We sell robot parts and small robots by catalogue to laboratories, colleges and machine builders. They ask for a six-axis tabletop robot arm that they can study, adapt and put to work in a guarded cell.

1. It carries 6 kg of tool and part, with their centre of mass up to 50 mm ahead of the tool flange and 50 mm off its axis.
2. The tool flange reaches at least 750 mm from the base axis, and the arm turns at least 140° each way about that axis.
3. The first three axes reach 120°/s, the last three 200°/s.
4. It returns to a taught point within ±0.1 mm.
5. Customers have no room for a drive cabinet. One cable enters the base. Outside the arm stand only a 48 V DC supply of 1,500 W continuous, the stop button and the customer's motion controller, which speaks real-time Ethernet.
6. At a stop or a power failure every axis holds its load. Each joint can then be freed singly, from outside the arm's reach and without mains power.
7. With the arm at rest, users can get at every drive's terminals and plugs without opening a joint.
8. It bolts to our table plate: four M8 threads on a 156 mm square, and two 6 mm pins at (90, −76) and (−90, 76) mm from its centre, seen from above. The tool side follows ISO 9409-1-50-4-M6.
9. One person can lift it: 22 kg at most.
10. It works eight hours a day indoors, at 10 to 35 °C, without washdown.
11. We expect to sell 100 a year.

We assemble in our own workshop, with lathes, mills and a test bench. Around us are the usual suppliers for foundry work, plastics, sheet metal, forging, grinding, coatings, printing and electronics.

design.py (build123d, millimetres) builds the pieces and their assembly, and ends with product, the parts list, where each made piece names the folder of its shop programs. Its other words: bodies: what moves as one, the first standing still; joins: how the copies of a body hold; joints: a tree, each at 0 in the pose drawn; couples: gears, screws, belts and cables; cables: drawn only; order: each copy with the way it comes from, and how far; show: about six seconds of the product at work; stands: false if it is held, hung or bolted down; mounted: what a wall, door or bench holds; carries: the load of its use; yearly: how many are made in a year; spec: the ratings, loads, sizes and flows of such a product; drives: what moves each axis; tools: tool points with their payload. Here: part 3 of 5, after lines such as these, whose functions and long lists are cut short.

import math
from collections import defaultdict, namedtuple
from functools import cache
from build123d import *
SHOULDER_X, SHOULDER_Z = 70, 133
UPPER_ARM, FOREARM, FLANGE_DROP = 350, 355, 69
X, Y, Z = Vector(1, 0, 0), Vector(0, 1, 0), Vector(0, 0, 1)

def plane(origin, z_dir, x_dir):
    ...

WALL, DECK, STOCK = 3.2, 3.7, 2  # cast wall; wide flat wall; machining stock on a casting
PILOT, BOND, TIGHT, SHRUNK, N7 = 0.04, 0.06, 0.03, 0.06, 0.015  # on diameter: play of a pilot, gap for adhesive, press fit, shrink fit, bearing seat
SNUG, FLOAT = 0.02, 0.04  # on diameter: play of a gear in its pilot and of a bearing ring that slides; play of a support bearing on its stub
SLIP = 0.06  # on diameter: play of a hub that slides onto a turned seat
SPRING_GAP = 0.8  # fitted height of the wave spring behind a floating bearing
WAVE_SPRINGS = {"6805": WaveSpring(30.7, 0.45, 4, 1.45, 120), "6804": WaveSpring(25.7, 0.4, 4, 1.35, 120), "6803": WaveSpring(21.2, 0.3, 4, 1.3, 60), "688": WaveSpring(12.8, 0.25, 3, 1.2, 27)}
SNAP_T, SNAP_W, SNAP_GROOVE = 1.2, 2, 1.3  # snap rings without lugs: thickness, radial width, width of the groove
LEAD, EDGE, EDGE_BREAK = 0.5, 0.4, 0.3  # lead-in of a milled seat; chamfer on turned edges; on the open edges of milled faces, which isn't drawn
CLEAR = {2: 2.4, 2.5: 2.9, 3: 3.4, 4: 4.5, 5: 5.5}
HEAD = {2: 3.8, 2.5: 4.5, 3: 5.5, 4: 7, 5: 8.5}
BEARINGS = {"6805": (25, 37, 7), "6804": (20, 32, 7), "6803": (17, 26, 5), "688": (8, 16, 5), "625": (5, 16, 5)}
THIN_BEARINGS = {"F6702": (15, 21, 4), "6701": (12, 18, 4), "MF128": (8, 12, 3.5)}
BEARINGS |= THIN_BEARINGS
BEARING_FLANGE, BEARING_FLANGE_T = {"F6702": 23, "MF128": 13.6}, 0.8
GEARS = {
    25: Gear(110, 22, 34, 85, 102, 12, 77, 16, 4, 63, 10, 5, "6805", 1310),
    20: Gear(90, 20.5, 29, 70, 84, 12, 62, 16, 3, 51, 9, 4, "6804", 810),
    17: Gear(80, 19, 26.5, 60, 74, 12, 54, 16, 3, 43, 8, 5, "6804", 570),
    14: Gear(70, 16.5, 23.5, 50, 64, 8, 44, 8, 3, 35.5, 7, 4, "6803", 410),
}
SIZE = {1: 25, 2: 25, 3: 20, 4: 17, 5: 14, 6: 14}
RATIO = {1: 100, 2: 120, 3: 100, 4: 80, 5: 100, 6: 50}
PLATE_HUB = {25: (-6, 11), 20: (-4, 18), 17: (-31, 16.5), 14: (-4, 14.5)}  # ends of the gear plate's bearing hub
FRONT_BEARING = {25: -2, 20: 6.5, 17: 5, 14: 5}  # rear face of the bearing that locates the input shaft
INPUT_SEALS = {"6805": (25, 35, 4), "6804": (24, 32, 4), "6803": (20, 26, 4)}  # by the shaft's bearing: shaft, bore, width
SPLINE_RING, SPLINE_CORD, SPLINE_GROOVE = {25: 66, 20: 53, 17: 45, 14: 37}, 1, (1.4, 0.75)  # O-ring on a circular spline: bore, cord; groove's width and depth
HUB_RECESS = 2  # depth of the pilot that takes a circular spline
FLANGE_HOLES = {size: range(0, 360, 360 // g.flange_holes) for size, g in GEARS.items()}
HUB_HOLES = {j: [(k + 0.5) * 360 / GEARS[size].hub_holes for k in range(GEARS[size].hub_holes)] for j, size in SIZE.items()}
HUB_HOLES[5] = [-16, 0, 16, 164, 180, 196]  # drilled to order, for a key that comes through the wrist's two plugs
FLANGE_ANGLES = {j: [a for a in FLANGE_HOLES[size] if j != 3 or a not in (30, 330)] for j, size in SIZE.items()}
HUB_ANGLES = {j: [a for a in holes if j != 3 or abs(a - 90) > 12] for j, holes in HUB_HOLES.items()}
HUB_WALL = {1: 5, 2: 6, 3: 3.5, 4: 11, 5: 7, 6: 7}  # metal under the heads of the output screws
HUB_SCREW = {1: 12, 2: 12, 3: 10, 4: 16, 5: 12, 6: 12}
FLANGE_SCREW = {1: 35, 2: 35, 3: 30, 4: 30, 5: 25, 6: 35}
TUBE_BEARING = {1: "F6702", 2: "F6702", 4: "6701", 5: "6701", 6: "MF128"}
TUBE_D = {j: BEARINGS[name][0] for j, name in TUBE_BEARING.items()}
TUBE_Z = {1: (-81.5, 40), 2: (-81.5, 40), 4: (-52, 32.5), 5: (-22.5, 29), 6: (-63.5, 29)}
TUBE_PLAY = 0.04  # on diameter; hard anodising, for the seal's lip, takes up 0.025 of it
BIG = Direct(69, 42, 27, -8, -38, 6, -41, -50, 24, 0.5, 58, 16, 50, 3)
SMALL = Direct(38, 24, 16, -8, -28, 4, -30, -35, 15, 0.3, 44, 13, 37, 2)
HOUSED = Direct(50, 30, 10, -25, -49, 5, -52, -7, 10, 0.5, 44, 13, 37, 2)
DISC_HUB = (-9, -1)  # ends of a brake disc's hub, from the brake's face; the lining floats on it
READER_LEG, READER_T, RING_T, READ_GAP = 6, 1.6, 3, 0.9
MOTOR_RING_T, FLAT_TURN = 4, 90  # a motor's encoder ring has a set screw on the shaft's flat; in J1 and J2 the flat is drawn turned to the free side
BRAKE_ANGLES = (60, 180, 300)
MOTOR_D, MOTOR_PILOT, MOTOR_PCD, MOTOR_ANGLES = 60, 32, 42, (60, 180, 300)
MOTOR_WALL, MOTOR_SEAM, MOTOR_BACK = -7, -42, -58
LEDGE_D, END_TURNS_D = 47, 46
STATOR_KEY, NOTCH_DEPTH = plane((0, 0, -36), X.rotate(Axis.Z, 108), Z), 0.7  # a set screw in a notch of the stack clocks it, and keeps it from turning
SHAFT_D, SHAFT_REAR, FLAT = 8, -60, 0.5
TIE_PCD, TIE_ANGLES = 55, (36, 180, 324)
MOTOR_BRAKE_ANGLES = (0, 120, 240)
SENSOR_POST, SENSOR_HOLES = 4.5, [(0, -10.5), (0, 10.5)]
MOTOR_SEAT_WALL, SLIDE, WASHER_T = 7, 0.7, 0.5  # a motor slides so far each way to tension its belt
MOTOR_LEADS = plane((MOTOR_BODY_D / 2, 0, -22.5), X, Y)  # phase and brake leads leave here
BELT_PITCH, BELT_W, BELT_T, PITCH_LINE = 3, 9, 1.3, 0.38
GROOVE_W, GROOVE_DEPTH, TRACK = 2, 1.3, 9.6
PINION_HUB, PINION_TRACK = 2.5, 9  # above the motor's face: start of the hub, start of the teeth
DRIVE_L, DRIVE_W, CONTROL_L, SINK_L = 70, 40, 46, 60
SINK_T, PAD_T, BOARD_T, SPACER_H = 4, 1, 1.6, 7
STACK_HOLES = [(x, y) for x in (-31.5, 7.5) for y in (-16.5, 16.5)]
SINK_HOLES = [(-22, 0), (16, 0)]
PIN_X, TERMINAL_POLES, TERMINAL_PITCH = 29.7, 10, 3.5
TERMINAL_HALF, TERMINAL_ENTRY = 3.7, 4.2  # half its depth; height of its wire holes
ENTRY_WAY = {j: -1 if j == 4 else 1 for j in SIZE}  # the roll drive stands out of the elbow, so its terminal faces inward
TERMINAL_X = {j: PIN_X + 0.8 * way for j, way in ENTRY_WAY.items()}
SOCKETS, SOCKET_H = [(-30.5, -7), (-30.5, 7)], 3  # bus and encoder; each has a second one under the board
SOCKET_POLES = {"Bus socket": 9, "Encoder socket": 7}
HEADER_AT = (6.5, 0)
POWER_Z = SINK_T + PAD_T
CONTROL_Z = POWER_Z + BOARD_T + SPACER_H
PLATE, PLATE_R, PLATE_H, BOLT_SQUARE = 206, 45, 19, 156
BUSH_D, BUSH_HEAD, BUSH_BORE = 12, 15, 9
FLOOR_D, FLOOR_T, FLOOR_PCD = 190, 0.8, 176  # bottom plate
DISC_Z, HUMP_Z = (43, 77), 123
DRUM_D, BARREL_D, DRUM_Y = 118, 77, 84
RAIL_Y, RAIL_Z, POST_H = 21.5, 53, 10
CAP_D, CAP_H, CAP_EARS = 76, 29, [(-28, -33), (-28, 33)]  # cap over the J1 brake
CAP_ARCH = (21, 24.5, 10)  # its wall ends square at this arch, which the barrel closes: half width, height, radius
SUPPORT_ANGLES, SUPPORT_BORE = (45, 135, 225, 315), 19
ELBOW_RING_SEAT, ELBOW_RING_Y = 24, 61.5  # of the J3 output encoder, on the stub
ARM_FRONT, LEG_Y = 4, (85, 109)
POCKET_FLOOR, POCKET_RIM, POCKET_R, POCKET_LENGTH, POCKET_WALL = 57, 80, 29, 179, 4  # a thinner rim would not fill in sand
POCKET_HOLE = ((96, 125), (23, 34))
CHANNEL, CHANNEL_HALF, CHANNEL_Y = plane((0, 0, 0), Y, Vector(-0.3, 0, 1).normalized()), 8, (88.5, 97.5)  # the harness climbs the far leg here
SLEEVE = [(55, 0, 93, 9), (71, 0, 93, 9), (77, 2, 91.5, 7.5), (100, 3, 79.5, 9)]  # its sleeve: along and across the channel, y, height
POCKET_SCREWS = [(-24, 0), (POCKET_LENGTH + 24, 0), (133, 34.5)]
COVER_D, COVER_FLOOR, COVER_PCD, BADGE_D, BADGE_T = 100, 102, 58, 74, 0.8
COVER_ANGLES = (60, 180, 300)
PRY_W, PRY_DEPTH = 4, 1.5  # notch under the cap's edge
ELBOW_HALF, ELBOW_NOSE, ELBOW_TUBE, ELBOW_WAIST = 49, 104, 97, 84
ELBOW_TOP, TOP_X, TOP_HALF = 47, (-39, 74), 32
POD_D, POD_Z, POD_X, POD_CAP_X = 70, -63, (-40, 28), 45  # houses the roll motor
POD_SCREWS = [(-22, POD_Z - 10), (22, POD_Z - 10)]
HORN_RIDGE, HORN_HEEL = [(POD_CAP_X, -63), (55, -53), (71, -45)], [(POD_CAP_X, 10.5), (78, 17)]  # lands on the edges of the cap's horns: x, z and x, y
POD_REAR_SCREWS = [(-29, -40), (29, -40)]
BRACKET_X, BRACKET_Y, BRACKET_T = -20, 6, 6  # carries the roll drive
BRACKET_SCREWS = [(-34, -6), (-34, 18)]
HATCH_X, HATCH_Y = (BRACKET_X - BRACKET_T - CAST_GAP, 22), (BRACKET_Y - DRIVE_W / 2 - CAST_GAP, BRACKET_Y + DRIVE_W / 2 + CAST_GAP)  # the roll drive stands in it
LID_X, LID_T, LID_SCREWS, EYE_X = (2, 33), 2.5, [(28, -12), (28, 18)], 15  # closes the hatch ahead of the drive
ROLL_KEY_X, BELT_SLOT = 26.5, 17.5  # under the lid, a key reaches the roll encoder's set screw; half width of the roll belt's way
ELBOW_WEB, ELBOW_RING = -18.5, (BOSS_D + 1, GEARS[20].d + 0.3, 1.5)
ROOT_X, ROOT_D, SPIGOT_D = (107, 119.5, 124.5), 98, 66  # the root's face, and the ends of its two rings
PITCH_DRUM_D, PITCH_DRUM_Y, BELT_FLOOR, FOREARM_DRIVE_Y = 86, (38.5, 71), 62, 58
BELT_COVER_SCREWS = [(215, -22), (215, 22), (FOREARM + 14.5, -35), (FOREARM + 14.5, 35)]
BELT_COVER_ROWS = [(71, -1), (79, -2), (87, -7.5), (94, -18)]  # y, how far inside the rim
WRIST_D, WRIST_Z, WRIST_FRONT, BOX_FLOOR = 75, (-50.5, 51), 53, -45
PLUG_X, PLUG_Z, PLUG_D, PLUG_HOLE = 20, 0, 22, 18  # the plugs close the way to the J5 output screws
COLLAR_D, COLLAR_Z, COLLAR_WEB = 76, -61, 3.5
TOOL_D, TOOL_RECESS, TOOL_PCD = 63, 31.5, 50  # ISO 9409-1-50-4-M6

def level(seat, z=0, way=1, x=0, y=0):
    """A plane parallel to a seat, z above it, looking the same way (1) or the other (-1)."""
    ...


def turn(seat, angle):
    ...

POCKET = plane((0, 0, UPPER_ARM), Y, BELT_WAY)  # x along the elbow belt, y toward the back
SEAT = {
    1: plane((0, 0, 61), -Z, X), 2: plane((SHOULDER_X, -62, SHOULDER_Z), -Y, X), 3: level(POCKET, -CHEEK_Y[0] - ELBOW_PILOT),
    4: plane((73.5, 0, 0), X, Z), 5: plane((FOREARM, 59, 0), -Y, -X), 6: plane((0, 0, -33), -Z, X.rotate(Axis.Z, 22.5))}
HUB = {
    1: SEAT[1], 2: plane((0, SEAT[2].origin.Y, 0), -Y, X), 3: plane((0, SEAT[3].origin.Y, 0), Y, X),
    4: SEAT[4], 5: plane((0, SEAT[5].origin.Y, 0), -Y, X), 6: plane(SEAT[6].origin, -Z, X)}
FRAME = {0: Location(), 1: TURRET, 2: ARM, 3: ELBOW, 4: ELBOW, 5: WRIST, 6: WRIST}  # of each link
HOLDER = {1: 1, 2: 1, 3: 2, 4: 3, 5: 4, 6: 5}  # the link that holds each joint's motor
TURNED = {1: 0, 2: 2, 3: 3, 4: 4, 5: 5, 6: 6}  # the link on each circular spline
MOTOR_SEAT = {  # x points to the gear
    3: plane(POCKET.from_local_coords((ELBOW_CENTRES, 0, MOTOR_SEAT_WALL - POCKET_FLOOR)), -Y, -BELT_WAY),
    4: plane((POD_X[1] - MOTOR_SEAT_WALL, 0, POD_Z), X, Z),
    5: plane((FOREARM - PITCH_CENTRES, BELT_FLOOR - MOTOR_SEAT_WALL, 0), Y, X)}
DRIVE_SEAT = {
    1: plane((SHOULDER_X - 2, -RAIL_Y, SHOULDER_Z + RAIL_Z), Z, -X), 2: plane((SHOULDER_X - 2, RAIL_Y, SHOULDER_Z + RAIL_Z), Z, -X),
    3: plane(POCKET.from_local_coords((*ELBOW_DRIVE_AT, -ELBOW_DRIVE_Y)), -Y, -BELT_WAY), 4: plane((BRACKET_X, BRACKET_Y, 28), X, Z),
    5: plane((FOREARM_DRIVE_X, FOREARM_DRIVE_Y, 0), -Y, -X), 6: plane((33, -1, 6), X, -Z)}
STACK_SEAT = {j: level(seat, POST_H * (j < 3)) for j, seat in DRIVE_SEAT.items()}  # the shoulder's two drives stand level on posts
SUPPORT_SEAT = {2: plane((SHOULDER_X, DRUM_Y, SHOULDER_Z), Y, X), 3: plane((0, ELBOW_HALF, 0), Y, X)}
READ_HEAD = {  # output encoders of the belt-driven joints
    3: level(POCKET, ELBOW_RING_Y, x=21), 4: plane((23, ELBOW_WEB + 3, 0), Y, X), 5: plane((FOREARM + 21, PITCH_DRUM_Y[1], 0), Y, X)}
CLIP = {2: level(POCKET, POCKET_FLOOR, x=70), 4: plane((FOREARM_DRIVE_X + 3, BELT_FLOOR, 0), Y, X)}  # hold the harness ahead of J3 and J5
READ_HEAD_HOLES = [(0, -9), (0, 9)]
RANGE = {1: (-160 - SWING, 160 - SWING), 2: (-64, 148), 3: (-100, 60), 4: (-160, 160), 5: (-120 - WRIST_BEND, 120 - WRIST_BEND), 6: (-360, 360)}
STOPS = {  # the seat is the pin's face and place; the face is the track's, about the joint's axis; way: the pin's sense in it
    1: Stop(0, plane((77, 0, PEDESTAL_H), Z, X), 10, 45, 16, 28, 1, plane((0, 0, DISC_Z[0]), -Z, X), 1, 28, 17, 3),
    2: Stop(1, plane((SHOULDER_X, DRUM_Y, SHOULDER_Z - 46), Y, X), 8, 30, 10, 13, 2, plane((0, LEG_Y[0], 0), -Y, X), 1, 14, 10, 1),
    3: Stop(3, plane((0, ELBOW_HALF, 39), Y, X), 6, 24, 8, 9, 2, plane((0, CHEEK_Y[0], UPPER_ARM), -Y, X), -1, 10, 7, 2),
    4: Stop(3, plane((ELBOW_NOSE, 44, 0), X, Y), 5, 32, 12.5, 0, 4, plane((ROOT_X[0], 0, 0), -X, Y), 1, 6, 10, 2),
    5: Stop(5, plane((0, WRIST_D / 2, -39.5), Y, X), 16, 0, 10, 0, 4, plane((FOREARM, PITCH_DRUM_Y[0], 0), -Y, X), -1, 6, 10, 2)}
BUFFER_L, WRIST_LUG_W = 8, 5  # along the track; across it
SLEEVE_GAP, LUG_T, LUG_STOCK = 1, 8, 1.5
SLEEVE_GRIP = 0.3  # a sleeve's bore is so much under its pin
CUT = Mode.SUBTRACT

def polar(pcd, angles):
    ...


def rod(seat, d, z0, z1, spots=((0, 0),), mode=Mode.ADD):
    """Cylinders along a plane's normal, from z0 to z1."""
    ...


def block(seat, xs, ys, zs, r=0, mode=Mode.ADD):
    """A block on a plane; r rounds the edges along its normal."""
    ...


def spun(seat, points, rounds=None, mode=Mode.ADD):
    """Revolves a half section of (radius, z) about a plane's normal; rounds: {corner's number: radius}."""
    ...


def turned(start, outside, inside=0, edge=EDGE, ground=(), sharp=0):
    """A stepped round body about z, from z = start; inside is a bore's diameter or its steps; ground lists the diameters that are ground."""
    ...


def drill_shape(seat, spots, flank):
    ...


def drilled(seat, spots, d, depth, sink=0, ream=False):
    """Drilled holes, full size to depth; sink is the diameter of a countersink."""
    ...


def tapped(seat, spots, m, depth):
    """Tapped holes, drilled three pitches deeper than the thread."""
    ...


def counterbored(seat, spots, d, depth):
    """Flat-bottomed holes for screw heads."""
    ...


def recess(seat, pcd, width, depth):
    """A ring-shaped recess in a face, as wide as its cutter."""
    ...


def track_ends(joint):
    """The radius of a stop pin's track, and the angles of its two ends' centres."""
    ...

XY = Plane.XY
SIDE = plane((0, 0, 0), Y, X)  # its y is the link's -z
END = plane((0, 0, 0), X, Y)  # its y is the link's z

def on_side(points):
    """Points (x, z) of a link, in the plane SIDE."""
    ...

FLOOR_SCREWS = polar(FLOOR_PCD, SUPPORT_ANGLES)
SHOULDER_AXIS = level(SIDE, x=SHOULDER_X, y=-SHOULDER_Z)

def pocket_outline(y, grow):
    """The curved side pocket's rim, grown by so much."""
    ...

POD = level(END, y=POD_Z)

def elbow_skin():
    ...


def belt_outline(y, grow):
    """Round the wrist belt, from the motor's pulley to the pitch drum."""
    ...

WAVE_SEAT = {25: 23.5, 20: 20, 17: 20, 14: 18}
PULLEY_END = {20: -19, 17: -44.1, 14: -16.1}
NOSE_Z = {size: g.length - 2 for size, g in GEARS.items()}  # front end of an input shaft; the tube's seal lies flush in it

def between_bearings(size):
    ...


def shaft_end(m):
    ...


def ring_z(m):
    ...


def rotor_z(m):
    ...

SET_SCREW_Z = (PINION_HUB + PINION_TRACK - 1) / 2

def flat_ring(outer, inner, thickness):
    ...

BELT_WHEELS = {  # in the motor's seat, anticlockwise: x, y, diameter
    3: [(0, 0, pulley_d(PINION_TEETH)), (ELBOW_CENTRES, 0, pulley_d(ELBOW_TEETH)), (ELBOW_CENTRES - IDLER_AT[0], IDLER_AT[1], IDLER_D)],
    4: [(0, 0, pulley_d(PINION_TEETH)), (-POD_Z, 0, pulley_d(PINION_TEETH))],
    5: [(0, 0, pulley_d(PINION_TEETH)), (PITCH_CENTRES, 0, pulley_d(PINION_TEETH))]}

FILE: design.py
def belt(joint):
    # The belt's back, without its teeth
    wheels = BELT_WHEELS[joint]
    normals = []
    for (x0, y0, d0), (x1, y1, d1) in zip(wheels, wheels[1:] + wheels[:1]):
        run = Vector(x1 - x0, y1 - y0)
        normals.append(run.normalized().rotate(Axis.Z, -math.degrees(math.acos((d0 - d1) / 2 / run.length))))
    with BuildPart() as band:
        with BuildSketch(XY.offset(PINION_TRACK + (TRACK - BELT_W) / 2)):
            for grow, mode in ((BELT_T, Mode.ADD), (0.01, CUT)):
                rim = lambda k, n: Vector(wheels[k][:2]) + n * (wheels[k][2] / 2 + grow)
                with BuildLine():
                    for k, n in enumerate(normals):
                        after = (k + 1) % len(wheels)
                        Line(rim(k, n), rim(after, n))
                        TangentArc(rim(after, n), rim(after, normals[after]), tangent=Z.cross(n))
                make_face(mode=mode)
        extrude(amount=BELT_W)
    return band.part


# ================================================================ rings, flange and small pieces
def make_roll_ring():
    """The bright ring at J4; it holds the shaft seal."""
    with BuildPart() as ring:
        turned(ELBOW_NOSE - 6, [(GEARS[17].d + SNUG + SHRUNK + TIGHT, ELBOW_NOSE), (ELBOW_TUBE + 0.5, ROOT_X[0] - 0.7)], [(SPIGOT_D + 2, ELBOW_NOSE - 4), (SPIGOT_D + 6, ROOT_X[0] - 0.7)])
        drilled(level(XY, ROOT_X[0] - 0.7), [(STOPS[4].seat.origin.Y, 0)], STOPS[4].d + 0.1, 3)
    return ring.part


def make_elbow_ring():
    """The bright ring that fills the gap at J3."""
    with BuildPart() as ring:
        flat_ring(*ELBOW_RING)
    return ring.part


COLLAR_END = SEAT[6].origin.Z - COLLAR_Z


def make_wrist_collar():
    g = GEARS[14]
    with BuildPart() as collar:
        turned(g.ring, [(g.d, SEAT[6].origin.Z - WRIST_Z[0] + 0.3), (COLLAR_D, COLLAR_END)], [(g.hub + 1, g.ring + COLLAR_WEB), (TOOL_D + 8, COLLAR_END)])
        drilled(level(XY, g.ring + COLLAR_WEB), polar(g.flange_pcd, FLANGE_ANGLES[6]), CLEAR[3], COLLAR_WEB + 0.5)
    return collar.part


def make_tool_flange():
    g, end = GEARS[14], FLANGE_DROP + SEAT[6].origin.Z
    front = level(XY, end)
    with BuildPart() as flange:
        turned(g.length - HUB_RECESS, [(g.hub + 6, g.length), (TOOL_D, end)], [(g.hub + SNUG, g.length), (TUBE_D[6], end - 6), (TOOL_RECESS, end)], 0.8)
        counterbored(front, polar(g.hub_pcd, HUB_ANGLES[6]), 6, end - g.length - HUB_WALL[6])
        drilled(level(XY, g.length + HUB_WALL[6]), polar(g.hub_pcd, HUB_ANGLES[6]), CLEAR[3], HUB_WALL[6] + 0.5)
        tapped(front, polar(TOOL_PCD, SUPPORT_ANGLES), 6, 7)  # ISO 9409-1-50-4-M6
        drilled(front, polar(TOOL_PCD, [0]), 6, 6, ream=True)
    return flange.part


def make_base_bush():
    with BuildPart() as bush:
        turned(0.5, [(BUSH_D + TIGHT, PLATE_H - 2.5), (BUSH_HEAD, PLATE_H)], BUSH_BORE)  # takes an M8 bolt
    return bush.part


def make_bottom_plate():
    with BuildPart() as plate:
        rod(XY, FLOOR_D, 0, FLOOR_T)
        rod(XY, CLEAR[3], 0, FLOOR_T, FLOOR_SCREWS, CUT)
    return plate.part


def make_shoulder_cap():
    with BuildPart() as cap:
        rod(XY, BADGE_D, 0, BADGE_T)
    return cap.part


# ================================================================ printed covers
COVER_H = LEG_Y[1] - COVER_FLOOR


def countersunk(seat, spots, depth):
    drill_shape(seat, spots, [(0, 1), (0, -depth), (1.75, -depth), (1.75, -1.85), (3.4, 0), (3.4, 1)])


def make_shoulder_cover():
    r, skin = COVER_D / 2, COVER_H - 2.3
    with BuildPart() as cover:
        spun(XY, [(r, 0), (r, COVER_H), (BADGE_D / 2 + 0.3, COVER_H), (BADGE_D / 2 + 0.3, COVER_H - BADGE_T), (0, COVER_H - BADGE_T), (0, skin), (r - 2, skin), (r - 2, 0)], {1: 0.6})
        rod(XY, 9, 0, skin, polar(COVER_PCD, COVER_ANGLES))
        countersunk(level(XY, COVER_H - BADGE_T), polar(COVER_PCD, COVER_ANGLES), COVER_H)
        notch = level(XY, COVER_H, y=-BADGE_D / 2 - 0.5)
        block(notch, (-PRY_W, PRY_W), (-PRY_W, PRY_W), (-PRY_DEPTH - 1.5, -PRY_DEPTH))
        block(notch, (-PRY_W / 2, PRY_W / 2), (-2.5, 2.5), (-PRY_DEPTH, 0), mode=CUT)
    return cover.part


def make_turret_cap():
    r, top = CAP_D / 2, HUMP_Z + CAP_H
    with BuildPart() as cap:
        spun(XY, [(0, HUMP_Z), (r, HUMP_Z), (r - 1, top), (0, top)], {2: 10})
        rod(XY, 13, HUMP_Z, HUMP_Z + 4, CAP_EARS)
        spun(XY, [(0, HUMP_Z), (r - 2, HUMP_Z), (r - 3, top - 2), (0, top - 2)], {2: 8}, CUT)
        rod(SHOULDER_AXIS, BARREL_D + 1, -45, 45, mode=CUT)
        block(SHOULDER_AXIS, (-BARREL_D / 2 - 0.5, 0), (0, SHOULDER_Z - HUMP_Z), (-45, 45), mode=CUT)
        half, high, corner = CAP_ARCH
        block(END, (-half, half), (HUMP_Z - high, HUMP_Z + high), (0, r), corner, CUT)
        eye = TUBE_D[1] - 3.6
        rod(XY, eye + 4, top - 1, top + 6)  # the harness is laid into this eye through its slit, and tied there
        rod(XY, eye, top - 4, top + 7, mode=CUT)
        block(XY, (0, 14), (-2, 2), (top - 4, top + 7), mode=CUT)
        block(XY, (11, r + 10), (-10, 10), (top - 12, top + 1), 5, CUT)
        rod(XY, 3.5, HUMP_Z, HUMP_Z + 4, CAP_EARS, CUT)
    return cap.part


def make_elbow_lid():
    # Keeps fingers from the roll belt; the harness is laid into its eye, and tied there
    eye = (EYE_X, EYE_X + 3)
    with BuildPart() as lid:
        block(XY, LID_X, (HATCH_Y[0] - 2, HATCH_Y[1] + 1.5), (ELBOW_TOP, ELBOW_TOP + LID_T), 4)
        block(END, (-4, 4), (0, ELBOW_TOP), eye)
        rod(END, 13.5, *eye)
        rod(END, 8.5, *eye, mode=CUT)
        block(END, (-1.8, 1.8), (-7, 0), eye, mode=CUT)
        countersunk(level(XY, ELBOW_TOP + LID_T), LID_SCREWS, LID_T)
    return lid.part


def make_cable_cover():
    # Closes the far pocket of the upper arm
    with BuildPart() as cover:
        loft([pocket_outline(POCKET_RIM + y, grow) for y, grow in ((0, 0), (3, -1), (6, -5))])
        loft([pocket_outline(POCKET_RIM + y, grow) for y, grow in ((-0.1, -3), (4, -6))], mode=CUT)
        rod(POCKET, 9, POCKET_RIM, POCKET_RIM + 4, POCKET_SCREWS)
        rod(POCKET, 6.4, POCKET_RIM + 4, POCKET_RIM + 8, POCKET_SCREWS, CUT)
        rod(POCKET, 3.5, POCKET_RIM, POCKET_RIM + 4, POCKET_SCREWS, CUT)
    return cover.part


def make_belt_cover():
    rim, spots = PITCH_DRUM_Y[1], on_side(BELT_COVER_SCREWS)
    with BuildPart() as cover:
        loft([belt_outline(y, grow) for y, grow in BELT_COVER_ROWS])
        loft([belt_outline(y - 0.1 - (y - rim) * 0.09, grow - 2.2) for y, grow in BELT_COVER_ROWS], mode=CUT)
        rod(SIDE, 9, rim, rim + 4, spots)
        with BuildSketch(level(SIDE, rim + 4)) as notches:  # for the screws' heads, open to the outside
            for x, y in spots:
                SlotCenterPoint((x, y + math.copysign(5, y)), (x, y), 6.4)
        extrude(notches.sketch, 21, dir=Y, mode=CUT)
        rod(SIDE, 3.5, rim, rim + 4, spots, CUT)
    return cover.part


def make_pod_cap():
    """Covers the roll belt; its horns run out against the elbow's tube."""
    r, start = POD_D / 2, POD_X[1]
    with BuildPart() as cap:
        spun(POD, [(0, start), (r, start), (r, POD_CAP_X), (0, POD_CAP_X)], {2: 5})
        sections = []
        for x, half, low in ((POD_CAP_X - 4, 31, POD_Z - 9), (78, 17, -47)):
            with BuildSketch(END.offset(x)) as section:
                Polygon((-half + 3, low), (half - 3, low), (half, -33), (-half, -33), align=None)
            sections.append(section.sketch)
        loft(sections)
        spun(level(END, y=POD_Z - 4), [(0, POD_CAP_X), (26, POD_CAP_X), (28, 90), (0, 90)], mode=CUT)
        with BuildSketch(Plane.XZ) as ridge:
            with BuildLine():
                ThreePointArc(*HORN_RIDGE)
                Polyline(HORN_RIDGE[-1], (HORN_RIDGE[-1][0], 0), (ELBOW_NOSE, 0), (ELBOW_NOSE, POD_Z - r), (POD_CAP_X, POD_Z - r), HORN_RIDGE[0])
            make_face()
        extrude(ridge.sketch, r, both=True, mode=CUT)
        with BuildSketch() as heel:
            Polygon(*[(x, -y) for x, y in HORN_HEEL], *HORN_HEEL[::-1], align=None)
        extrude(heel.sketch, -POD_Z, dir=-Z, mode=CUT)
        add(Pos(0, 0, -0.6) * elbow_skin(), mode=CUT)
        with BuildPart(mode=CUT):
            spun(POD, [(0, start), (r - 2.5, start), (r - 2.5, POD_CAP_X - 2.5), (0, POD_CAP_X - 2.5)], {2: 2.5})
            rod(END, 8, start, POD_CAP_X, POD_SCREWS, CUT)
        rod(END, 3.5, start, POD_CAP_X + 1, POD_SCREWS, CUT)
    return cap.part


def make_pod_back():
    # Closes the pod behind the roll motor
    r, back = POD_D / 2, level(POD, POD_X[0], -1)
    spots = [(y, POD_Z - z) for y, z in POD_REAR_SCREWS]
    with BuildPart() as cap:
        spun(back, [(0, 0), (r - 1, 0), (r - 2, 3), (21, 11), (0, 11)], {3: 8})
        rod(back, 11, 0, 3, spots)
        spun(back, [(0, 0), (r - 2.6, 0), (r - 3.6, 2.3), (20, 9), (0, 9)], mode=CUT)
        rod(back, 6.4, 3, 10, spots, CUT)
        rod(back, 3.5, 0, 3, spots, CUT)
    return cap.part


# ================================================================ servo drive
LAND = 4.2  # side of the four lands that the boards rest on; they stay inside the bare rings round the holes


def make_heat_sink():
    start, half, top = -DRIVE_L / 2, DRIVE_W / 2, level(XY, SINK_T)
    with BuildPart() as sink:
        block(XY, (start, start + SINK_L), (-half, half), (0, SINK_T))
        for x, y in STACK_HOLES:
            block(top, (x - LAND / 2, x + LAND / 2), (y - LAND / 2, y + LAND / 2), (0, PAD_T))
        tapped(level(XY, POWER_Z), STACK_HOLES, 2.5, POWER_Z + 1)
        drilled(top, SINK_HOLES, CLEAR[3], SINK_T + 0.5, sink=6.72)
    return sink.part


PAD_X, PAD_HALF = (-27, 3), 18


def make_thermal_pad():
    with BuildPart() as pad:
        block(XY, PAD_X, (-PAD_HALF, PAD_HALF), (0, PAD_T + 0.2))
    return pad.part


def board_rest():
    """Bears the power board beside its terminal."""
    end, half = SINK_L - DRIVE_L / 2, DRIVE_W / 2 - 1
    with BuildPart() as strip:
        block(XY, (end - 4, end), (-half, half), (0, PAD_T))
    return strip.part


BOARD_R, BOARD_HOLE = 1.5, 2.7


def board(length):
    with BuildPart() as card:
        block(XY, (-DRIVE_L / 2, length - DRIVE_L / 2), (-DRIVE_W / 2, DRIVE_W / 2), (0, BOARD_T), BOARD_R)
        rod(XY, BOARD_HOLE, 0, BOARD_T, STACK_HOLES, CUT)
    return card.part


def make_power_board():
    return board(DRIVE_L)


def make_control_board():
    return board(CONTROL_L)


def make_board_spacer():
    with BuildPart() as spacer:
        turned(0, [(4.5, SPACER_H)], 2.7, 0.2)
    return spacer.part


BRACKET_FOOT, BRACKET_LOW = (-38.5, 4), -4  # the foot's end and thickness; the plate's lower edge


def make_drive_bracket():
    ys, (end, t) = (BRACKET_Y - DRIVE_W / 2, BRACKET_Y + DRIVE_W / 2), BRACKET_FOOT
    with BuildPart() as bracket:
        block(XY, (BRACKET_X - BRACKET_T, BRACKET_X), ys, (BRACKET_LOW, ELBOW_TOP + t))
        block(XY, (end, BRACKET_X), ys, (ELBOW_TOP, ELBOW_TOP + t))
        tapped(DRIVE_SEAT[4], SINK_HOLES, 3, BRACKET_T + 1)
        drilled(level(XY, ELBOW_TOP + t), BRACKET_SCREWS, CLEAR[3], t + 0.5)
    return bracket.part


# ================================================================ bought parts
def ring(outer, bore_d, z0, z1, edge=0.3):
    with BuildPart() as part:
        turned(z0, [(outer, z1)], bore_d, edge)
    return part.part


def bearing_ring(name, inner):
    # The balls are a ridge in the outer ring, which runs in the inner ring's groove
    bore_d, outer, width = BEARINGS[name]
    race, ball, mid = bore_d + 0.32 * (outer - bore_d), 0.06 * (outer - bore_d), width / 2
    edge, r = 0.15 if name in THIN_BEARINGS else 0.3, race / 2 + 0.03 * (not inner)
    with BuildPart() as part:
        if inner:
            turned(0, [(race, width)], bore_d, edge)
        else:
            turned(0, ([(BEARING_FLANGE[name], BEARING_FLANGE_T)] if name in BEARING_FLANGE else []) + [(outer, width)], 2 * r, edge)
        spun(XY, [(r + 0.2, mid - ball - 0.2), (r - ball, mid), (r + 0.2, mid + ball + 0.2)], mode=CUT if inner else Mode.ADD)
    return part.part


def wave_spring(name):
    """As high as when free; it bears on the outer ring only."""
    s = WAVE_SPRINGS[name]
    height = lambda angle: (SPRING_GAP - s.strip) / 2 + (s.free - s.strip) / 2 * math.cos(math.radians(s.waves * angle))
    angles = range(0, 360, 15)
    rims = [Edge.make_spline([Vector(*spot, height(a)) for spot, a in zip(polar(d, angles), angles)], periodic=True) for d in (BEARINGS[name][1] - 0.3, s.bore)]
    with BuildPart() as part:
        extrude(Face.make_surface_from_curves(*rims), s.strip, dir=Z)
    return part.part


def snap_ring(inner, gap):
    with BuildPart() as part:
        flat_ring(inner + 2 * SNAP_W, inner, SNAP_T)
        block(XY, (0, inner), (-gap / 2, gap / 2), (0, SNAP_T), mode=CUT)
    return part.part


def flexspline(joint):
    """With the outer ring of the crossed roller bearing."""
    g = GEARS[SIZE[joint]]
    r, race, cup, mid = g.d / 2, g.hub / 2 + 0.04, g.cup / 2, g.ring / 2 + 1.5
    with BuildPart() as part:
        spun(XY, [(cup - 0.6, 0), (cup + 2.7, 0), (cup + 2.7, 1.2), (cup + 4.8, 1.2), (cup + 4.8, 0), (r - EDGE, 0), (r, EDGE), (r, g.ring - EDGE), (r - EDGE, g.ring),
                  (race, g.ring), (race, mid + 2.5), (race + 2.5, mid), (race, mid - 2.5), (race, 3), (cup, 3), (cup, g.length - 1), (cup - 0.6, g.length - 1)])
        rod(XY, CLEAR[g.screw], 0, g.ring, polar(g.flange_pcd, FLANGE_HOLES[SIZE[joint]]), CUT)
    return part.part


SPLINE_THREAD = 10


def circular_spline(joint):
    """With the inner ring of the crossed roller bearing."""
    g = GEARS[SIZE[joint]]
    r, teeth, mid = g.hub / 2, g.cup / 2 + 0.2, g.ring / 2 + 1.5
    with BuildPart() as part:
        spun(XY, [(teeth, 3.5), (r, 3.5), (r, mid - 2.47), (r + 2.47, mid), (r, mid + 2.47), (r, g.length - EDGE), (r - EDGE, g.length), (teeth, g.length)])
        rod(XY, g.screw, g.length - SPLINE_THREAD, g.length, polar(g.hub_pcd, HUB_HOLES[joint]), CUT)
        recess(level(XY, g.length), SPLINE_RING[SIZE[joint]] + SPLINE_CORD, *SPLINE_GROOVE)
    return part.part


def wave_generator(joint):
    g = GEARS[SIZE[joint]]
    return ring(g.cup - 1.3, WAVE_SEAT[SIZE[joint]], g.length - 1 - g.wave, g.length - 1, 0.2)


def o_ring(bore_d, cord):
    with BuildPart() as part:
        Torus((bore_d + cord) / 2, cord / 2)
    return part.part


def stator(m):
    turns = END_TURNS_D if m is HOUSED else m.stator - 3
    with BuildPart() as part:
        turned(m.rear, [(turns, m.rear + m.turns), (m.stator, m.front - m.turns), (turns, m.front)], m.gap, 0.3)
        if m is HOUSED:
            block(STATOR_KEY.offset(m.stator / 2), (-12, 12), (-1.6, 1.6), (-NOTCH_DEPTH, 1), mode=CUT)
    return part.part


def rotor(m):
    with BuildPart() as part:
        hub = [(m.rotor_seat + 3, PLATE_HUB[14][0])] if m is SMALL else []
        turned(rotor_z(m)[0], [(m.gap - 0.8, rotor_z(m)[1])] + hub, m.rotor_seat)
    return part.part


def brake_body(m):
    r, eye, disc = m.brake / 2, m.hub_seat / 2 + 3, m.brake_pcd / 2 - 2.5
    with BuildPart() as part:
        spun(XY, [(eye, 0), (r - EDGE, 0), (r, -EDGE), (r, -m.brake_h), (eye, -m.brake_h), (eye, -4.3), (disc, -4.3), (disc, -2), (eye, -2)])
        rod(XY, CLEAR[m.screw], -m.brake_h, 0, polar(m.brake_pcd, BRAKE_ANGLES), CUT)
    return part.part


def brake_disc(m):
    with BuildPart() as part:
        (rear, front), r = DISC_HUB, m.hub_seat / 2
        nose = m.wall - BEARINGS["6805"][2] - m.back if m is BIG else front  # in J1 and J2 it butts on the rear bearing's inner ring
        turned(rear, [(m.hub_seat + 5, -4.15), (m.brake_pcd - 6, -2.15), (m.hub_seat + 4.5, nose)], m.hub_seat, 0.2)
        block(XY, (r - m.flat, r + 0.5), (-r / 2, r / 2), (rear + 0.5, front - 0.5))
    return part.part


def dual_reader(m):
    """Reads the motor's ring with one face and the output's ring with the other."""
    spots = polar(m.brake_pcd, BRAKE_ANGLES)
    with BuildPart() as part:
        turned(-READER_LEG - READER_T, [(m.brake, -READER_LEG)], m.hub_seat + 1, 0)
        rod(XY, 2 * m.screw + 1, -READER_LEG, 0, spots)
        rod(XY, CLEAR[m.screw], -READER_LEG - READER_T, 0, spots, CUT)
    return part.part


def motor_ring(m, outer):
    """Its hub butts on the brake's disc, which sets the gap to the reader and shuts the disc in."""
    with BuildPart() as part:
        turned(0, [(outer, MOTOR_RING_T), (m.hub_seat + 2.5, m.back + DISC_HUB[0] - shaft_end(m))], m.hub_seat, 0.2)
        rod(level(END, y=MOTOR_RING_T / 2), 2, 0, outer / 2, mode=CUT)
    return part.part


# The output encoders' rings are held by a set screw, so that a joint can be opened; a nose sets each against its tube's bearing.
OutputRing = namedtuple("OutputRing", "name d bore z bearing hub screw angle")  # z in the gear's seat; hub and screw from the ring's own back
OUTPUT_RINGS = {
    1: OutputRing("Main", 38, TUBE_D[1], ring_z(BIG), shaft_end(BIG) - BEARING_FLANGE_T, (-4, 0), -2, 180),
    2: OutputRing("Main", 38, TUBE_D[2], ring_z(BIG), shaft_end(BIG) - BEARING_FLANGE_T, (-4, 0), -2, 34),
    3: OutputRing("Elbow", 33, ELBOW_RING_SEAT, 0, RING_T, (-4, 0), -2, 0),
    4: OutputRing("Roll", 24, TUBE_D[4], TUBE_Z[4][0], PULLEY_END[17], (RING_T, 7), ROLL_KEY_X - SEAT[4].origin.X - TUBE_Z[4][0], 0),
    5: OutputRing("Pitch", 33, TUBE_D[5], TUBE_Z[5][0] + 0.5, PULLEY_END[14], (RING_T, 5.6), 4.1, 180),
    6: OutputRing("Wrist", 28, TUBE_D[6], ring_z(SMALL), shaft_end(SMALL) - BEARING_FLANGE_T, (-4, 0), -2, -3.5)}
RING_SCREW = 3  # length of the M2 set screw


def output_ring(joint):
    o = OUTPUT_RINGS[joint]
    with BuildPart() as part:
        rod(XY, o.d, 0, RING_T)
        rod(XY, o.bore + 2 * RING_SCREW, *o.hub)
        rod(XY, o.bore + 1.2, 0, o.bearing - o.z)
        rod(XY, o.bore, -5, 10, mode=CUT)
        rod(level(END, y=o.screw), 2, 0, o.bore / 2 + RING_SCREW, mode=CUT)
    return part.part


def motor_outlet():
    """Leads the phase and brake wires out of a housed motor, and grips them."""
    with BuildPart() as part:
        block(XY, (-6, 6), (-7.5, 7.5), (0, 3.2), 1)
        rod(XY, 9.2, -3, 0)
        rod(XY, 7, -3, 4, mode=CUT)
    return part.part


def read_head():
    with BuildPart() as part:
        block(XY, (-4, 4), (-11.5, 11.5), (0, RING_T), 1)
        rod(XY, CLEAR[2], 0, RING_T, READ_HEAD_HOLES, CUT)
    return part.part


def motor_sensor():
    with BuildPart() as part:
        block(XY, (-10, 10), (-13.5, 13.5), (SENSOR_POST, SENSOR_POST + BOARD_T), 3)
        block(XY, (-3, 3), (-3, 3), (SENSOR_POST + BOARD_T, SENSOR_POST + BOARD_T + 1))
        block(XY, (5, 9.5), (-5, 5), (SENSOR_POST + BOARD_T, SENSOR_POST + BOARD_T + 1.8))
        rod(XY, 4.5, 0, SENSOR_POST, SENSOR_HOLES)
        rod(XY, CLEAR[2], 0, SENSOR_POST + BOARD_T, SENSOR_HOLES, CUT)
    return part.part


def shaft_seal(shaft, outer, width):
    """Its lip points to z = 0, toward the grease."""
    r, lip, k = outer / 2 + 0.05, shaft / 2 - 0.1, min((outer - shaft) / 6, 1)
    with BuildPart() as part:
        spun(XY, [(r, 0), (r, width), (lip + k, width), (lip, 1), (lip + 0.7 * k, 0.6), (lip + 1.7 * k, width - 1), (r - 0.9 * k, width - 1), (r - 0.9 * k, 0)])
    return part.part


def terminal():
    half = TERMINAL_POLES * TERMINAL_PITCH / 2
    poles = [(k + 0.5) * TERMINAL_PITCH - half for k in range(TERMINAL_POLES)]
    with BuildPart() as part:
        block(XY, (-TERMINAL_HALF, TERMINAL_HALF), (-half - 1, half + 1), (0, 10))
        chamfer(part.edges().filter_by(Axis.Y).group_by(Axis.Z)[-1], 1.2)
        rod(XY, 2.8, 7.5, 10, [(0, y) for y in poles], CUT)
        rod(END, 2.6, 0, TERMINAL_HALF, [(y, TERMINAL_ENTRY) for y in poles], CUT)
    return part.part


def socket(name):
    half = SOCKET_POLES[name] / 2 + 1  # JST SH
    with BuildPart() as part:
        block(XY, (-2.6, 2.6), (-half, half), (0, SOCKET_H))
        block(XY, (-2.6, 1), (0.8 - half, half - 0.8), (0.4, SOCKET_H - 0.4), mode=CUT)
    return part.part


def stack_header():
    with BuildPart() as part:
        block(XY, (-1.7, 1.7), (-7.6, 7.6), (0, SPACER_H))
    return part.part


GLAND_L = 28


def gland():
    with BuildPart() as part:
        with BuildSketch():
            RegularPolygon(13, 6, major_radius=False)
        extrude(amount=5)
        turned(-10, [(20, 4), (23, 9), (29, GLAND_L - 4), (25, GLAND_L)], 15, 1)
        rod(XY, 15, 0, 5, mode=CUT)
    return part.part


BUSH_L, CLIP_H = 5, 12


def cable_bush(d):
    with BuildPart() as part:
        turned(-BUSH_L, [(d + 0.1, 0), (d + 4, 1)], d - 1.6, 0.3)
    return part.part


LINER_WALLS = ((0.02, Mode.ADD), (0.7, CUT))  # a liner's outside and inside, from the wall of its cored hole


def pocket_liner():
    with BuildPart() as part:
        for inset, mode in LINER_WALLS:
            block(POCKET, *((a + inset, b - inset) for a, b in POCKET_HOLE), (-POCKET_FLOOR, DECK - POCKET_FLOOR), 5 - inset, mode)
    return part.part


def leg_sleeve():
    """Follows the harness through the throat of the far leg."""
    with BuildPart() as part:
        for inset, mode in LINER_WALLS:
            sections = []
            for *point, height in SLEEVE:
                with BuildSketch(plane(CHANNEL.from_local_coords(tuple(point)), CHANNEL.x_dir, Y)) as section:
                    RectangleRounded(height - 2 * inset, 2 * (CHANNEL_HALF - inset), 3 - inset)
                sections.append(section.sketch)
            loft(sections, ruled=True, mode=mode)
    return part.part


def cable_clip():
    loop = level(END, y=CLIP_H)
    with BuildPart() as part:
        block(XY, (-6, 6), (-6, 6), (0, 1.2), 2)
        block(XY, (-2, 2), (-1.5, 1.5), (0, CLIP_H))
        rod(loop, 11.6, -2, 2)
        rod(loop, 9, -2, 2, mode=CUT)
    return part.part


def plug():
    with BuildPart() as part:
        turned(-4, [(PLUG_HOLE + 0.2, 0), (PLUG_D, 3)], edge=0.9)
    return part.part


def screw(standard, m, length):
    """ISO 4762 cap, ISO 7380 button, ISO 7045 pan, ISO 10642 countersunk or ISO 4026 set screw."""
    r, tip = m / 2, 0.12 * m
    head = {"ISO4762": [(r, 0), (HEAD[m] / 2, 0), (HEAD[m] / 2, 0.9 * m), (HEAD[m] / 2 - 0.2, m)], "ISO7380": [(r, 0), (0.95 * m, 0), (0.95 * m, 0.1 * m), (0.45 * m, 0.55 * m)],
            "ISO7045": [(r, 0), (2.8, 0), (2.8, 1.1), (1.6, 2.4)], "ISO10642": [(r, -0.62 * m), (1.12 * m, 0)], "ISO4026": [(r, 0)]}[standard]
    top = head[-1][1]
    with BuildPart() as part:
        spun(XY, [(0, -length), (r - tip, -length), (r, tip - length), *head, (0, top)])
        with BuildSketch(XY.offset(top)):
            if standard == "ISO7045":
                Rectangle(2.8, 0.7)
                Rectangle(0.7, 2.8)
            else:
                RegularPolygon({"ISO4762": 0.4, "ISO4026": 0.25}.get(standard, 0.33) * m, 6, major_radius=False)
        extrude(amount=-0.45 * m, mode=CUT)
    return part.part


def pin(d, length):
    return ring(d, 0, 0, length, 0.4)


def stop_sleeve(joint):
    s = STOPS[joint]
    return ring(s.sleeve, s.d - SLEEVE_GRIP, 0, s.out - SLEEVE_GAP)


def stop_buffer():
    with BuildPart() as part:
        with BuildSketch():
            SlotOverall(BUFFER_L, STOPS[4].width, rotation=90)
        extrude(amount=STOPS[4].depth)
    return part.part


# ================================================================ layout: places, bodies, joins and order of assembly
LINK = ["base", "turret", "upper arm", "elbow", "forearm", "wrist", "flange"]
PLACES, BODIES, JOINS, JOINTS, COUPLES, DRIVES = defaultdict(list), defaultdict(list, base=[]), [], [], [], []
SCREWS = {"Cap screw": "ISO4762", "Button screw": "ISO7380", "Pan screw": "ISO7045", "Countersunk screw": "ISO10642", "Set screw": "ISO4026"}
# N m rated and peak, degrees a second; each torque is the lesser of the gear's limit and what the drive's current gives through the gearing
RATING = {1: (87, 134, 150), 2: (110, 170, 150), 3: (50, 107, 180), 4: (29, 56, 250), 5: (14, 36, 250), 6: (7, 16, 360)}


def world(link, seat=XY):
    return Plane(FRAME[link] * seat.location)


def numbers(v):
    return [round(c, 5) for c in v]


def put(piece, body, seat):
    PLACES[piece].append(seat.location)
    name = f"{piece}-{len(PLACES[piece])}"
    BODIES[body].append(name)
    return name


def step(copies, way=None, travel=40):
    copies = [copies] if isinstance(copies, str) else copies
    return {"put": copies} | ({"from": numbers(way), "travel": travel} if way else {})


def bench(name, steps, way, travel):
    """Builds a group aside, then puts it in."""
    return [{"group": name, "steps": steps}, step("@" + name, way, travel)]


def screws(kind, m, length, body, seat, spots, deep=4):
    """Screws whose heads bear on a plane, so deep in the work."""
    return step([put(f"{kind} M{m}x{length}", body, level(seat, x=x, y=y)) for x, y in spots], seat.z_dir, length + deep)


def join(kind, piece, *others):
    JOINS.extend([piece, other, kind] for other in others)
    return piece


def bearing(name, seat, shaft, shaft_body, housing, housing_body):
    """shaft and housing list what each ring is pressed on or into; a ring without any slides."""
    return [join("press", put(f"Bearing {name} inner", shaft_body, seat), *shaft), join("press", put(f"Bearing {name} outer", housing_body, seat), *housing)]


def hinge(name, on, seat, **more):
    JOINTS.append({"name": name, "type": "hinge", "on": on, "moves": name, "at": numbers(seat.origin), "axis": numbers(seat.z_dir)} | more)

HOUSING = [put(piece, LINK[k], world(k)) for k, piece in enumerate(["Base", "Turret", "Arm drive half", "Elbow housing", "Forearm", "Wrist housing"])]
HOUSING.append(put("Tool flange", "flange", world(6, HUB[6])))
CABLE_HALF = put("Arm cable half", "upper arm", world(2))
AXES = {1: (world(1, SEAT[1]), -1), 2: (world(1, SEAT[2]), -1), 3: (world(2, SEAT[3]), 1), 4: (world(3, SEAT[4]), 1), 5: (world(4, SEAT[5]), -1), 6: (world(5, SEAT[6]), 1)}
for j, (axis, sense) in AXES.items():
    hinge(f"J{j}", LINK[j - 1], level(axis, 0, sense), moves=LINK[j], range=numbers(RANGE[j]))


def fit_gear(j, shaft, plate):
    """Seals and strain wave gear on an input shaft; the shaft follows the joint. The gear is pressed on at the bench, with an anvil under the shaft."""
    (seat, sense), size = AXES[j], SIZE[j]
    holder, spinning, out = LINK[HOLDER[j]], f"J{j} input", seat.z_dir
    seals = [join("press", put(f"Input seal {INPUT_SEALS[GEARS[size].bearing][0]}", holder, level(seat, PLATE_HUB[size][1], -1)), plate)]
    if j in TUBE_D:
        seals.append(join("press", put(f"Tube seal {TUBE_D[j]}", spinning, level(seat, NOSE_Z[size], -1)), shaft))
    cup = put(f"J{j} flexspline", holder, seat)
    spline = put(f"J{j} circular spline", LINK[TURNED[j]], world(TURNED[j], HUB[j]))
    wave = join("press", put(f"J{j} wave generator", spinning, seat), shaft)
    hinge(spinning, holder, level(seat, 0, sense))
    COUPLES.append({"follows": spinning, "drive": f"J{j}", "ratio": (RATIO[j] + 1) * (-1 if j == 1 else 1), "between": [wave, cup if j == 1 else spline], "unit": True})
    face_ring = put(f"Spline ring {size}", LINK[TURNED[j]], level(seat, GEARS[size].length - SPLINE_GROOVE[1] + SPLINE_CORD / 2))
    return [*(step(seal, out, 30) for seal in seals), step(put(f"O-ring {size}", holder, level(seat, 0.45)), out, 60), step([cup, spline, wave], out, 60), step(face_ring, out, 5)]


def flange_screws(j):
    g = GEARS[SIZE[j]]
    return screws("Cap screw", g.screw, FLANGE_SCREW[j], LINK[HOLDER[j]], level(AXES[j][0], g.ring + COLLAR_WEB * (j == 6)), polar(g.flange_pcd, FLANGE_ANGLES[j]))


def hub_screws(j):
    g = GEARS[SIZE[j]]
    return screws("Cap screw", g.screw, HUB_SCREW[j], LINK[TURNED[j]], level(world(TURNED[j], HUB[j]), g.length + HUB_WALL[j]), polar(g.hub_pcd, HUB_ANGLES[j]), 72 if j == 3 else 4)


def fit_tube(j, piece):
    """The step that presses a cable tube into the output link, and the tube."""
    seat = world(TURNED[j], HUB[j])
    tube = join("press", put(piece, LINK[TURNED[j]], seat), HOUSING[TURNED[j]])
    return step(tube, -seat.z_dir, 45), tube


def fit_tube_bearing(j, holder):
    seat = level(AXES[j][0], OUTPUT_RINGS[j].bearing)
    return step(bearing(TUBE_BEARING[j], seat, [], LINK[TURNED[j]], [holder], f"J{j} input"), -seat.z_dir, 10)


def fit_stop_pin(j):
    s = STOPS[j]
    seat, body = world(s.pin_link, s.seat), LINK[s.pin_link]
    dowel = join("press", put(f"Stop pin {s.d}x{s.length}", body, level(seat, s.out - s.length)), HOUSING[s.pin_link])
    sleeve = [step(join("press", put(f"Stop sleeve {s.d}", body, level(seat, SLEEVE_GAP)), dowel), seat.z_dir, 15)] if s.sleeve else []
    return [step(dowel, seat.z_dir, s.length), *sleeve]


def fit_stop_buffers(j):
    s, (r, (low, high)) = STOPS[j], track_ends(j)
    seat, inset = world(s.track_link, level(s.face, -s.depth)), math.degrees((BUFFER_L - s.width) / 2 / r)
    return step([join("glue", put("Stop buffer", LINK[s.track_link], level(turn(seat, angle), x=r)), HOUSING[s.track_link]) for angle in (low + inset, high - inset)], seat.z_dir, 15)


def fit_bush(d, link, seat, holder, kind="press"):
    return step(join(kind, put(f"Cable bush {d}", LINK[link], seat), holder), seat.z_dir, BUSH_L + 1)


def fit_tube_bushes(j, tube):
    seat, (start, end) = world(TURNED[j], HUB[j]), TUBE_Z[j]
    return [fit_bush(TUBE_D[j] - 2, TURNED[j], mouth, tube) for mouth in (level(seat, start, -1), level(seat, end))]


def fit_clip(link, holder):
    seat = world(link, CLIP[link])
    return step(join("glue", put("Cable clip", LINK[link], seat), holder), seat.z_dir, 30)


def fit_output_ring(j):
    o, body = OUTPUT_RINGS[j], LINK[TURNED[j]]
    axis = world(2, level(POCKET, ELBOW_RING_Y + RING_T, -1)) if j == 3 else AXES[j][0]
    seat, play = turn(level(axis, o.z), o.angle), SNUG if j == 3 else TUBE_PLAY
    fitted = step(put(f"{o.name} output ring", body, seat), -seat.z_dir, 90 if j == 2 else 35)
    if j == 4:  # down through the hatch
        fitted = {"put": fitted["put"], "path": [numbers(seat.z_dir * -8.5), numbers(seat.x_dir * 70)]}
    grub = Plane(seat.from_local_coords(((o.bore - play) / 2 + RING_SCREW, 0, o.screw)), z_dir=seat.x_dir)
    return [fitted, screws("Set screw", 2, RING_SCREW, body, grub, [(0, 0)], 1)]


def list_drive(j, coil, magnets):
    rated, peak, speed = RATING[j]
    DRIVES.append({"joint": f"J{j}", "by": [coil, magnets], "rated": rated, "peak": peak, "speed": speed, "brake": True})


def fit_brake_and_reader(j, m, kind, keyed, length, travel):
    """Nothing here is bonded, so that brake, bearings and gear can be changed; keyed is the plane of the shaft, whose flat is on its +x side."""
    seat, holder, spinning = AXES[j][0], LINK[HOLDER[j]], f"J{j} input"
    behind, end = level(seat, m.back - m.brake_h), level(keyed, shaft_end(m))
    grub = Plane(end.from_local_coords(((m.hub_seat - SLIP) / 2 - m.flat + RING_SCREW, 0, MOTOR_RING_T / 2)), z_dir=end.x_dir)
    return [step([put(f"{kind} brake", holder, level(seat, m.back)), put(f"{kind} brake disc", spinning, level(keyed, m.back))], -seat.z_dir, travel),
            step(put(f"{kind} motor ring", spinning, end), -seat.z_dir, travel), screws("Set screw", 2, RING_SCREW, spinning, grub, [(0, 0)], 5),
            step(put(f"{kind} encoder", holder, behind), -seat.z_dir, travel),
            screws("Cap screw", m.screw, length, holder, level(behind, -READER_LEG - READER_T, -1), polar(m.brake_pcd, BRAKE_ANGLES))]


def fit_main_joint(j):
    """Motor, gear, brake and encoder of J1 or J2, in the turret."""
    seat, spinning, width, locating = AXES[j][0], f"J{j} input", BEARINGS["6805"][2], FRONT_BEARING[25]
    out, keyed = seat.z_dir, turn(seat, FLAT_TURN)
    coil = join("glue", put("Main stator", "turret", seat), HOUSING[1])
    shaft, plate = put("Rotor shaft", spinning, keyed), put("Gear plate 25", "turret", seat)
    magnets = join("glue", put("Main rotor", spinning, seat), shaft)
    list_drive(j, coil, magnets)
    # The front bearing locates the shaft both ways: each of its rings lies between a shoulder and a snap ring. The rear one floats on a wave spring.
    # A tube backs the front bearing's inner ring while the shaft is pressed through it.
    rear = bearing("6805", level(seat, BIG.wall - width), [shaft], spinning, [], "turret")
    front = bearing("6805", level(seat, locating), [shaft], spinning, [plate], "turret")
    behind = join("snap", put("Bore snap ring", "turret", level(seat, locating - SNAP_T)), plate)
    ahead = join("snap", put("Shaft snap ring", spinning, level(seat, locating + width)), shaft)
    rotor_steps = [step(shaft), step(magnets, -out, 70), step(rear, -out, 35)]
    unit = [step(plate), step(front, -out, 15), step(behind, -out, 8), *bench(f"J{j} rotor", rotor_steps, -out, 50), step(ahead, out, 30),
            *fit_gear(j, shaft, plate), fit_tube_bearing(j, shaft)]
    return [step(put("Wave spring 6805", "turret", level(seat, BIG.wall - width - SPRING_GAP)), out, 80), step(coil, out, 70), *bench(f"J{j} unit", unit, out, 100), flange_screws(j),
            *fit_brake_and_reader(j, BIG, "Main", keyed, 30, 100 if j == 2 else 35)]


def input_cartridge(j, shaft_piece):
    """Gear plate, two bearings and input shaft: the steps, the shaft and the plate."""
    size, seat, holder, spinning = SIZE[j], AXES[j][0], LINK[HOLDER[j]], f"J{j} input"
    name, out = GEARS[size].bearing, seat.z_dir
    plate, shaft = put(f"Gear plate {size}", holder, seat), put(shaft_piece, spinning, seat)
    # No press goes through the balls. The front bearing goes into the plate by its outer ring; a tube from behind backs its inner ring while the shaft
    # is pressed in; the rear bearing goes on by its inner ring, up to the spacer. Its outer ring floats on a wave spring that outpushes the gear's thrust.
    front = bearing(name, level(seat, FRONT_BEARING[size]), [shaft], spinning, [plate], holder)
    rear = bearing(name, level(seat, PLATE_HUB[size][0]), [shaft], spinning, [], holder)
    spacer = put({20: "Elbow spacer", 17: "Roll spacer", 14: "Wrist spacer"}[size], spinning, seat)
    spring = put(f"Wave spring {name}", holder, level(seat, between_bearings(size)[0]))
    return [step(plate), step(front, out, 15), step(shaft, out, 75), step(spacer, -out, 65), step(spring, -out, 65), step(rear, -out, 60)], shaft, plate


def fit_pulley(seat, body):
    pulley = put("Motor pulley", body, seat)
    grub = Plane(seat.from_local_coords((SHAFT_D / 2 - FLAT + 5, 0, SET_SCREW_Z)), z_dir=seat.x_dir)
    return pulley, screws("Set screw", 3, 5, body, grub, [(0, 0)])


def fit_housed_motor(j):
    """The motor of J3, J4 or J5 with its brake, encoder and pulley: the steps, and the pulley."""
    m, holder, spinning, seat = HOUSED, LINK[HOLDER[j]], f"J{j} motor", world(HOLDER[j], MOTOR_SEAT[j])
    back, wall, rear = -seat.z_dir, level(seat, MOTOR_WALL), level(seat, MOTOR_BACK - 1, -1)
    hinge(spinning, holder, level(seat, 0, 1 if seat.z_dir.dot(AXES[j][0].z_dir) * AXES[j][1] > 0 else -1))
    housing, bracket = put("Motor housing", holder, seat), put("Motor bracket", holder, seat)
    shaft = put("Elbow motor shaft" if j == 3 else "Motor shaft", spinning, seat)
    coil, magnets = put("Motor stator", holder, seat), join("glue", put("Motor rotor", spinning, seat), shaft)
    list_drive(j, coil, magnets)
    brake = Plane(wall.origin, x_dir=-wall.x_dir, z_dir=wall.z_dir)
    pulley, grub = fit_pulley(seat, spinning)
    leads, width = Plane(seat.location * MOTOR_LEADS.location), BEARINGS["688"][2]
    # The rotor is built first, with its brake and bearings. Both bearings slide in their seats, and a wave spring pushes them against the bracket.
    rotor_steps = [step(shaft), step(magnets, back, 35), step([put("Motor brake", holder, brake), join("glue", put("Motor brake disc", spinning, wall), shaft)], -back, 75),
                   step(bearing("688", wall, [shaft], spinning, [], holder), -back, 60), step(bearing("688", level(seat, m.wall - width), [shaft], spinning, [], holder), back, 12)]
    steps = [
        step(housing), step(join("press", put("Motor outlet", holder, leads), housing), leads.z_dir, 10), step(put("Wave spring 688", holder, level(wall, width)), back, 45),
        *bench(f"J{j} rotor", rotor_steps, back, 100), screws("Cap screw", m.screw, 16, holder, level(wall, -m.brake_h, -1), polar(m.brake_pcd, MOTOR_BRAKE_ANGLES)),
        step(coil, back, 40), step(bracket, back, 25),
        screws("Cap screw", 2.5, 20, holder, level(rear, -2), polar(TIE_PCD, TIE_ANGLES)),
        screws("Set screw", 3, 5, holder, Plane(seat.location * STATOR_KEY.offset(m.stator / 2 - NOTCH_DEPTH + 5).location), [(0, 0)]),
        step(join("glue", put("Sensor magnet", spinning, level(seat, SHAFT_REAR - 2.5)), shaft), back, 10),
        step(put("Motor encoder", holder, turn(rear, 180 * (j == 5))), back, 15), screws("Cap screw", 2, 10, holder, level(rear, SENSOR_POST + BOARD_T), SENSOR_HOLES),
        step(pulley, -back, 50), grub]
    spots = polar(MOTOR_PCD, MOTOR_ANGLES)
    return [*bench(f"J{j} motor", steps, back, 110), step([put("Washer M3", holder, level(seat, MOTOR_SEAT_WALL, 1, *spot)) for spot in spots], -back, 12),
            screws("Button screw", 3, 12, holder, level(seat, MOTOR_SEAT_WALL + WASHER_T), spots)], pulley


def fit_belt_joint(j, name):
    """J3, J4 or J5: the steps for the gear, the motor and the belt, and the gear's pulley."""
    seat = AXES[j][0]
    cartridge, shaft, plate = input_cartridge(j, f"{name} shaft")
    wheel = join("press", put(f"{name} pulley", f"J{j} input", seat), shaft)
    unit = [*cartridge, *fit_gear(j, shaft, plate), step(wheel, -seat.z_dir, 25), *([fit_tube_bearing(j, wheel)] if j in TUBE_D else [])]
    steps = [*bench(f"J{j} input", unit, seat.z_dir, 90), flange_screws(j)]
    motor, pinion = fit_housed_motor(j)
    band = put(f"{name} belt", LINK[HOLDER[j]], world(HOLDER[j], MOTOR_SEAT[j]))
    COUPLES.append({"follows": f"J{j} motor", "drive": f"J{j} input", "between": [pinion, wheel], "belt": band})
    return steps, motor, {"put": [band], "in_place": "threaded"}, wheel


def fit_read_head(j):
    seat, body = world(HOLDER[j], READ_HEAD[j]), LINK[HOLDER[j]]
    spacers = [step([put("Board spacer", body, level(seat, x=x, y=y)) for x, y in READ_HEAD_HOLES], seat.z_dir)] if j == 5 else []
    seat = level(seat, SPACER_H * len(spacers))
    return [*spacers, step(put("Read head", body, seat), seat.z_dir, 70), screws("Cap screw", 2, 14 if spacers else 6, body, level(seat, RING_T), READ_HEAD_HOLES)]


def fit_support(j, piece, s):
    """The far-side pivot of J2 or J3 with its stop pin: the steps, and the copy."""
    link = {2: 1, 3: 3}[j]
    seat = world(link, SUPPORT_SEAT[j])
    flange = put(piece, LINK[link], seat)
    return [step(flange, seat.z_dir, 20), screws("Countersunk screw", s.screw, {4: 12, 3: 10}[s.screw], LINK[link], seat, polar(s.pcd, SUPPORT_ANGLES)), *fit_stop_pin(j)], flange


def fit_drive(j):
    body, seat = LINK[HOLDER[j]], world(HOLDER[j], STACK_SEAT[j])
    up, lower, upper = seat.z_dir, level(seat, POWER_Z + BOARD_T), level(seat, CONTROL_Z + BOARD_T)
    power, control = put("Power board", body, level(seat, POWER_Z)), put("Control board", body, level(seat, CONTROL_Z))
    terminal_seat = plane(lower.from_local_coords((TERMINAL_X[j], 0)), up, seat.x_dir * ENTRY_WAY[j])
    block_and_header = [join("solder", put("Terminal", body, terminal_seat), power), join("solder", put("Stack header", body, level(lower, 0, 1, *HEADER_AT)), power)]
    sockets = [step([join("solder", put(name, body, level(upper, z, way, *at)), control) for name, at in zip(SOCKET_POLES, SOCKETS)], up * way, 10) for z, way in ((0, 1), (-BOARD_T, -1))]
    sink, top = put("Heat sink", body, seat), level(seat, SINK_T)
    posts = [step([put("Drive post", body, level(seat, -POST_H, 1, x, y)) for x, y in SINK_HOLES], up)] if j < 3 else []
    return [*posts, step(sink, up), screws("Countersunk screw", 3, 10 + POST_H * len(posts), body, top, SINK_HOLES),
            step([join("glue", put(piece, body, top), sink) for piece in ("Thermal pad", "Board rest")], up),
            *bench(f"J{j} power", [step(power), step(block_and_header, up, 15)], up, 40), step([put("Board spacer", body, level(lower, x=x, y=y)) for x, y in STACK_HOLES], up),
            *bench(f"J{j} control", [step(control), *sockets], up, 30), screws("Cap screw", 2.5, 14, body, upper, STACK_HOLES)]


def fit_cover(piece, link, seat, length, spots, kind="Button screw", lift=0, travel=35):
    seat, frame = world(link, seat), world(link)
    return [step(put(piece, LINK[link], frame), (seat.z_dir + frame.z_dir * lift).normalized(), travel), screws(kind, 3, length, LINK[link], seat, spots)]


def fit_shoulder_cover(side):
    # The near cover's screws close holes into the gear's grease, and take thread sealant; the cap is taped on, and is prised off at its notch
    seat = world(2, level(SIDE, side * COVER_FLOOR, side))
    cover, recess = put("Shoulder cover", "upper arm", seat), level(seat, COVER_H - BADGE_T)
    return [step(cover, seat.z_dir, 15), screws("Countersunk screw", 3, 12, "upper arm", recess, polar(COVER_PCD, COVER_ANGLES)),
            step(join("glue", put("Shoulder cap", "upper arm", recess), cover), seat.z_dir, 10)]
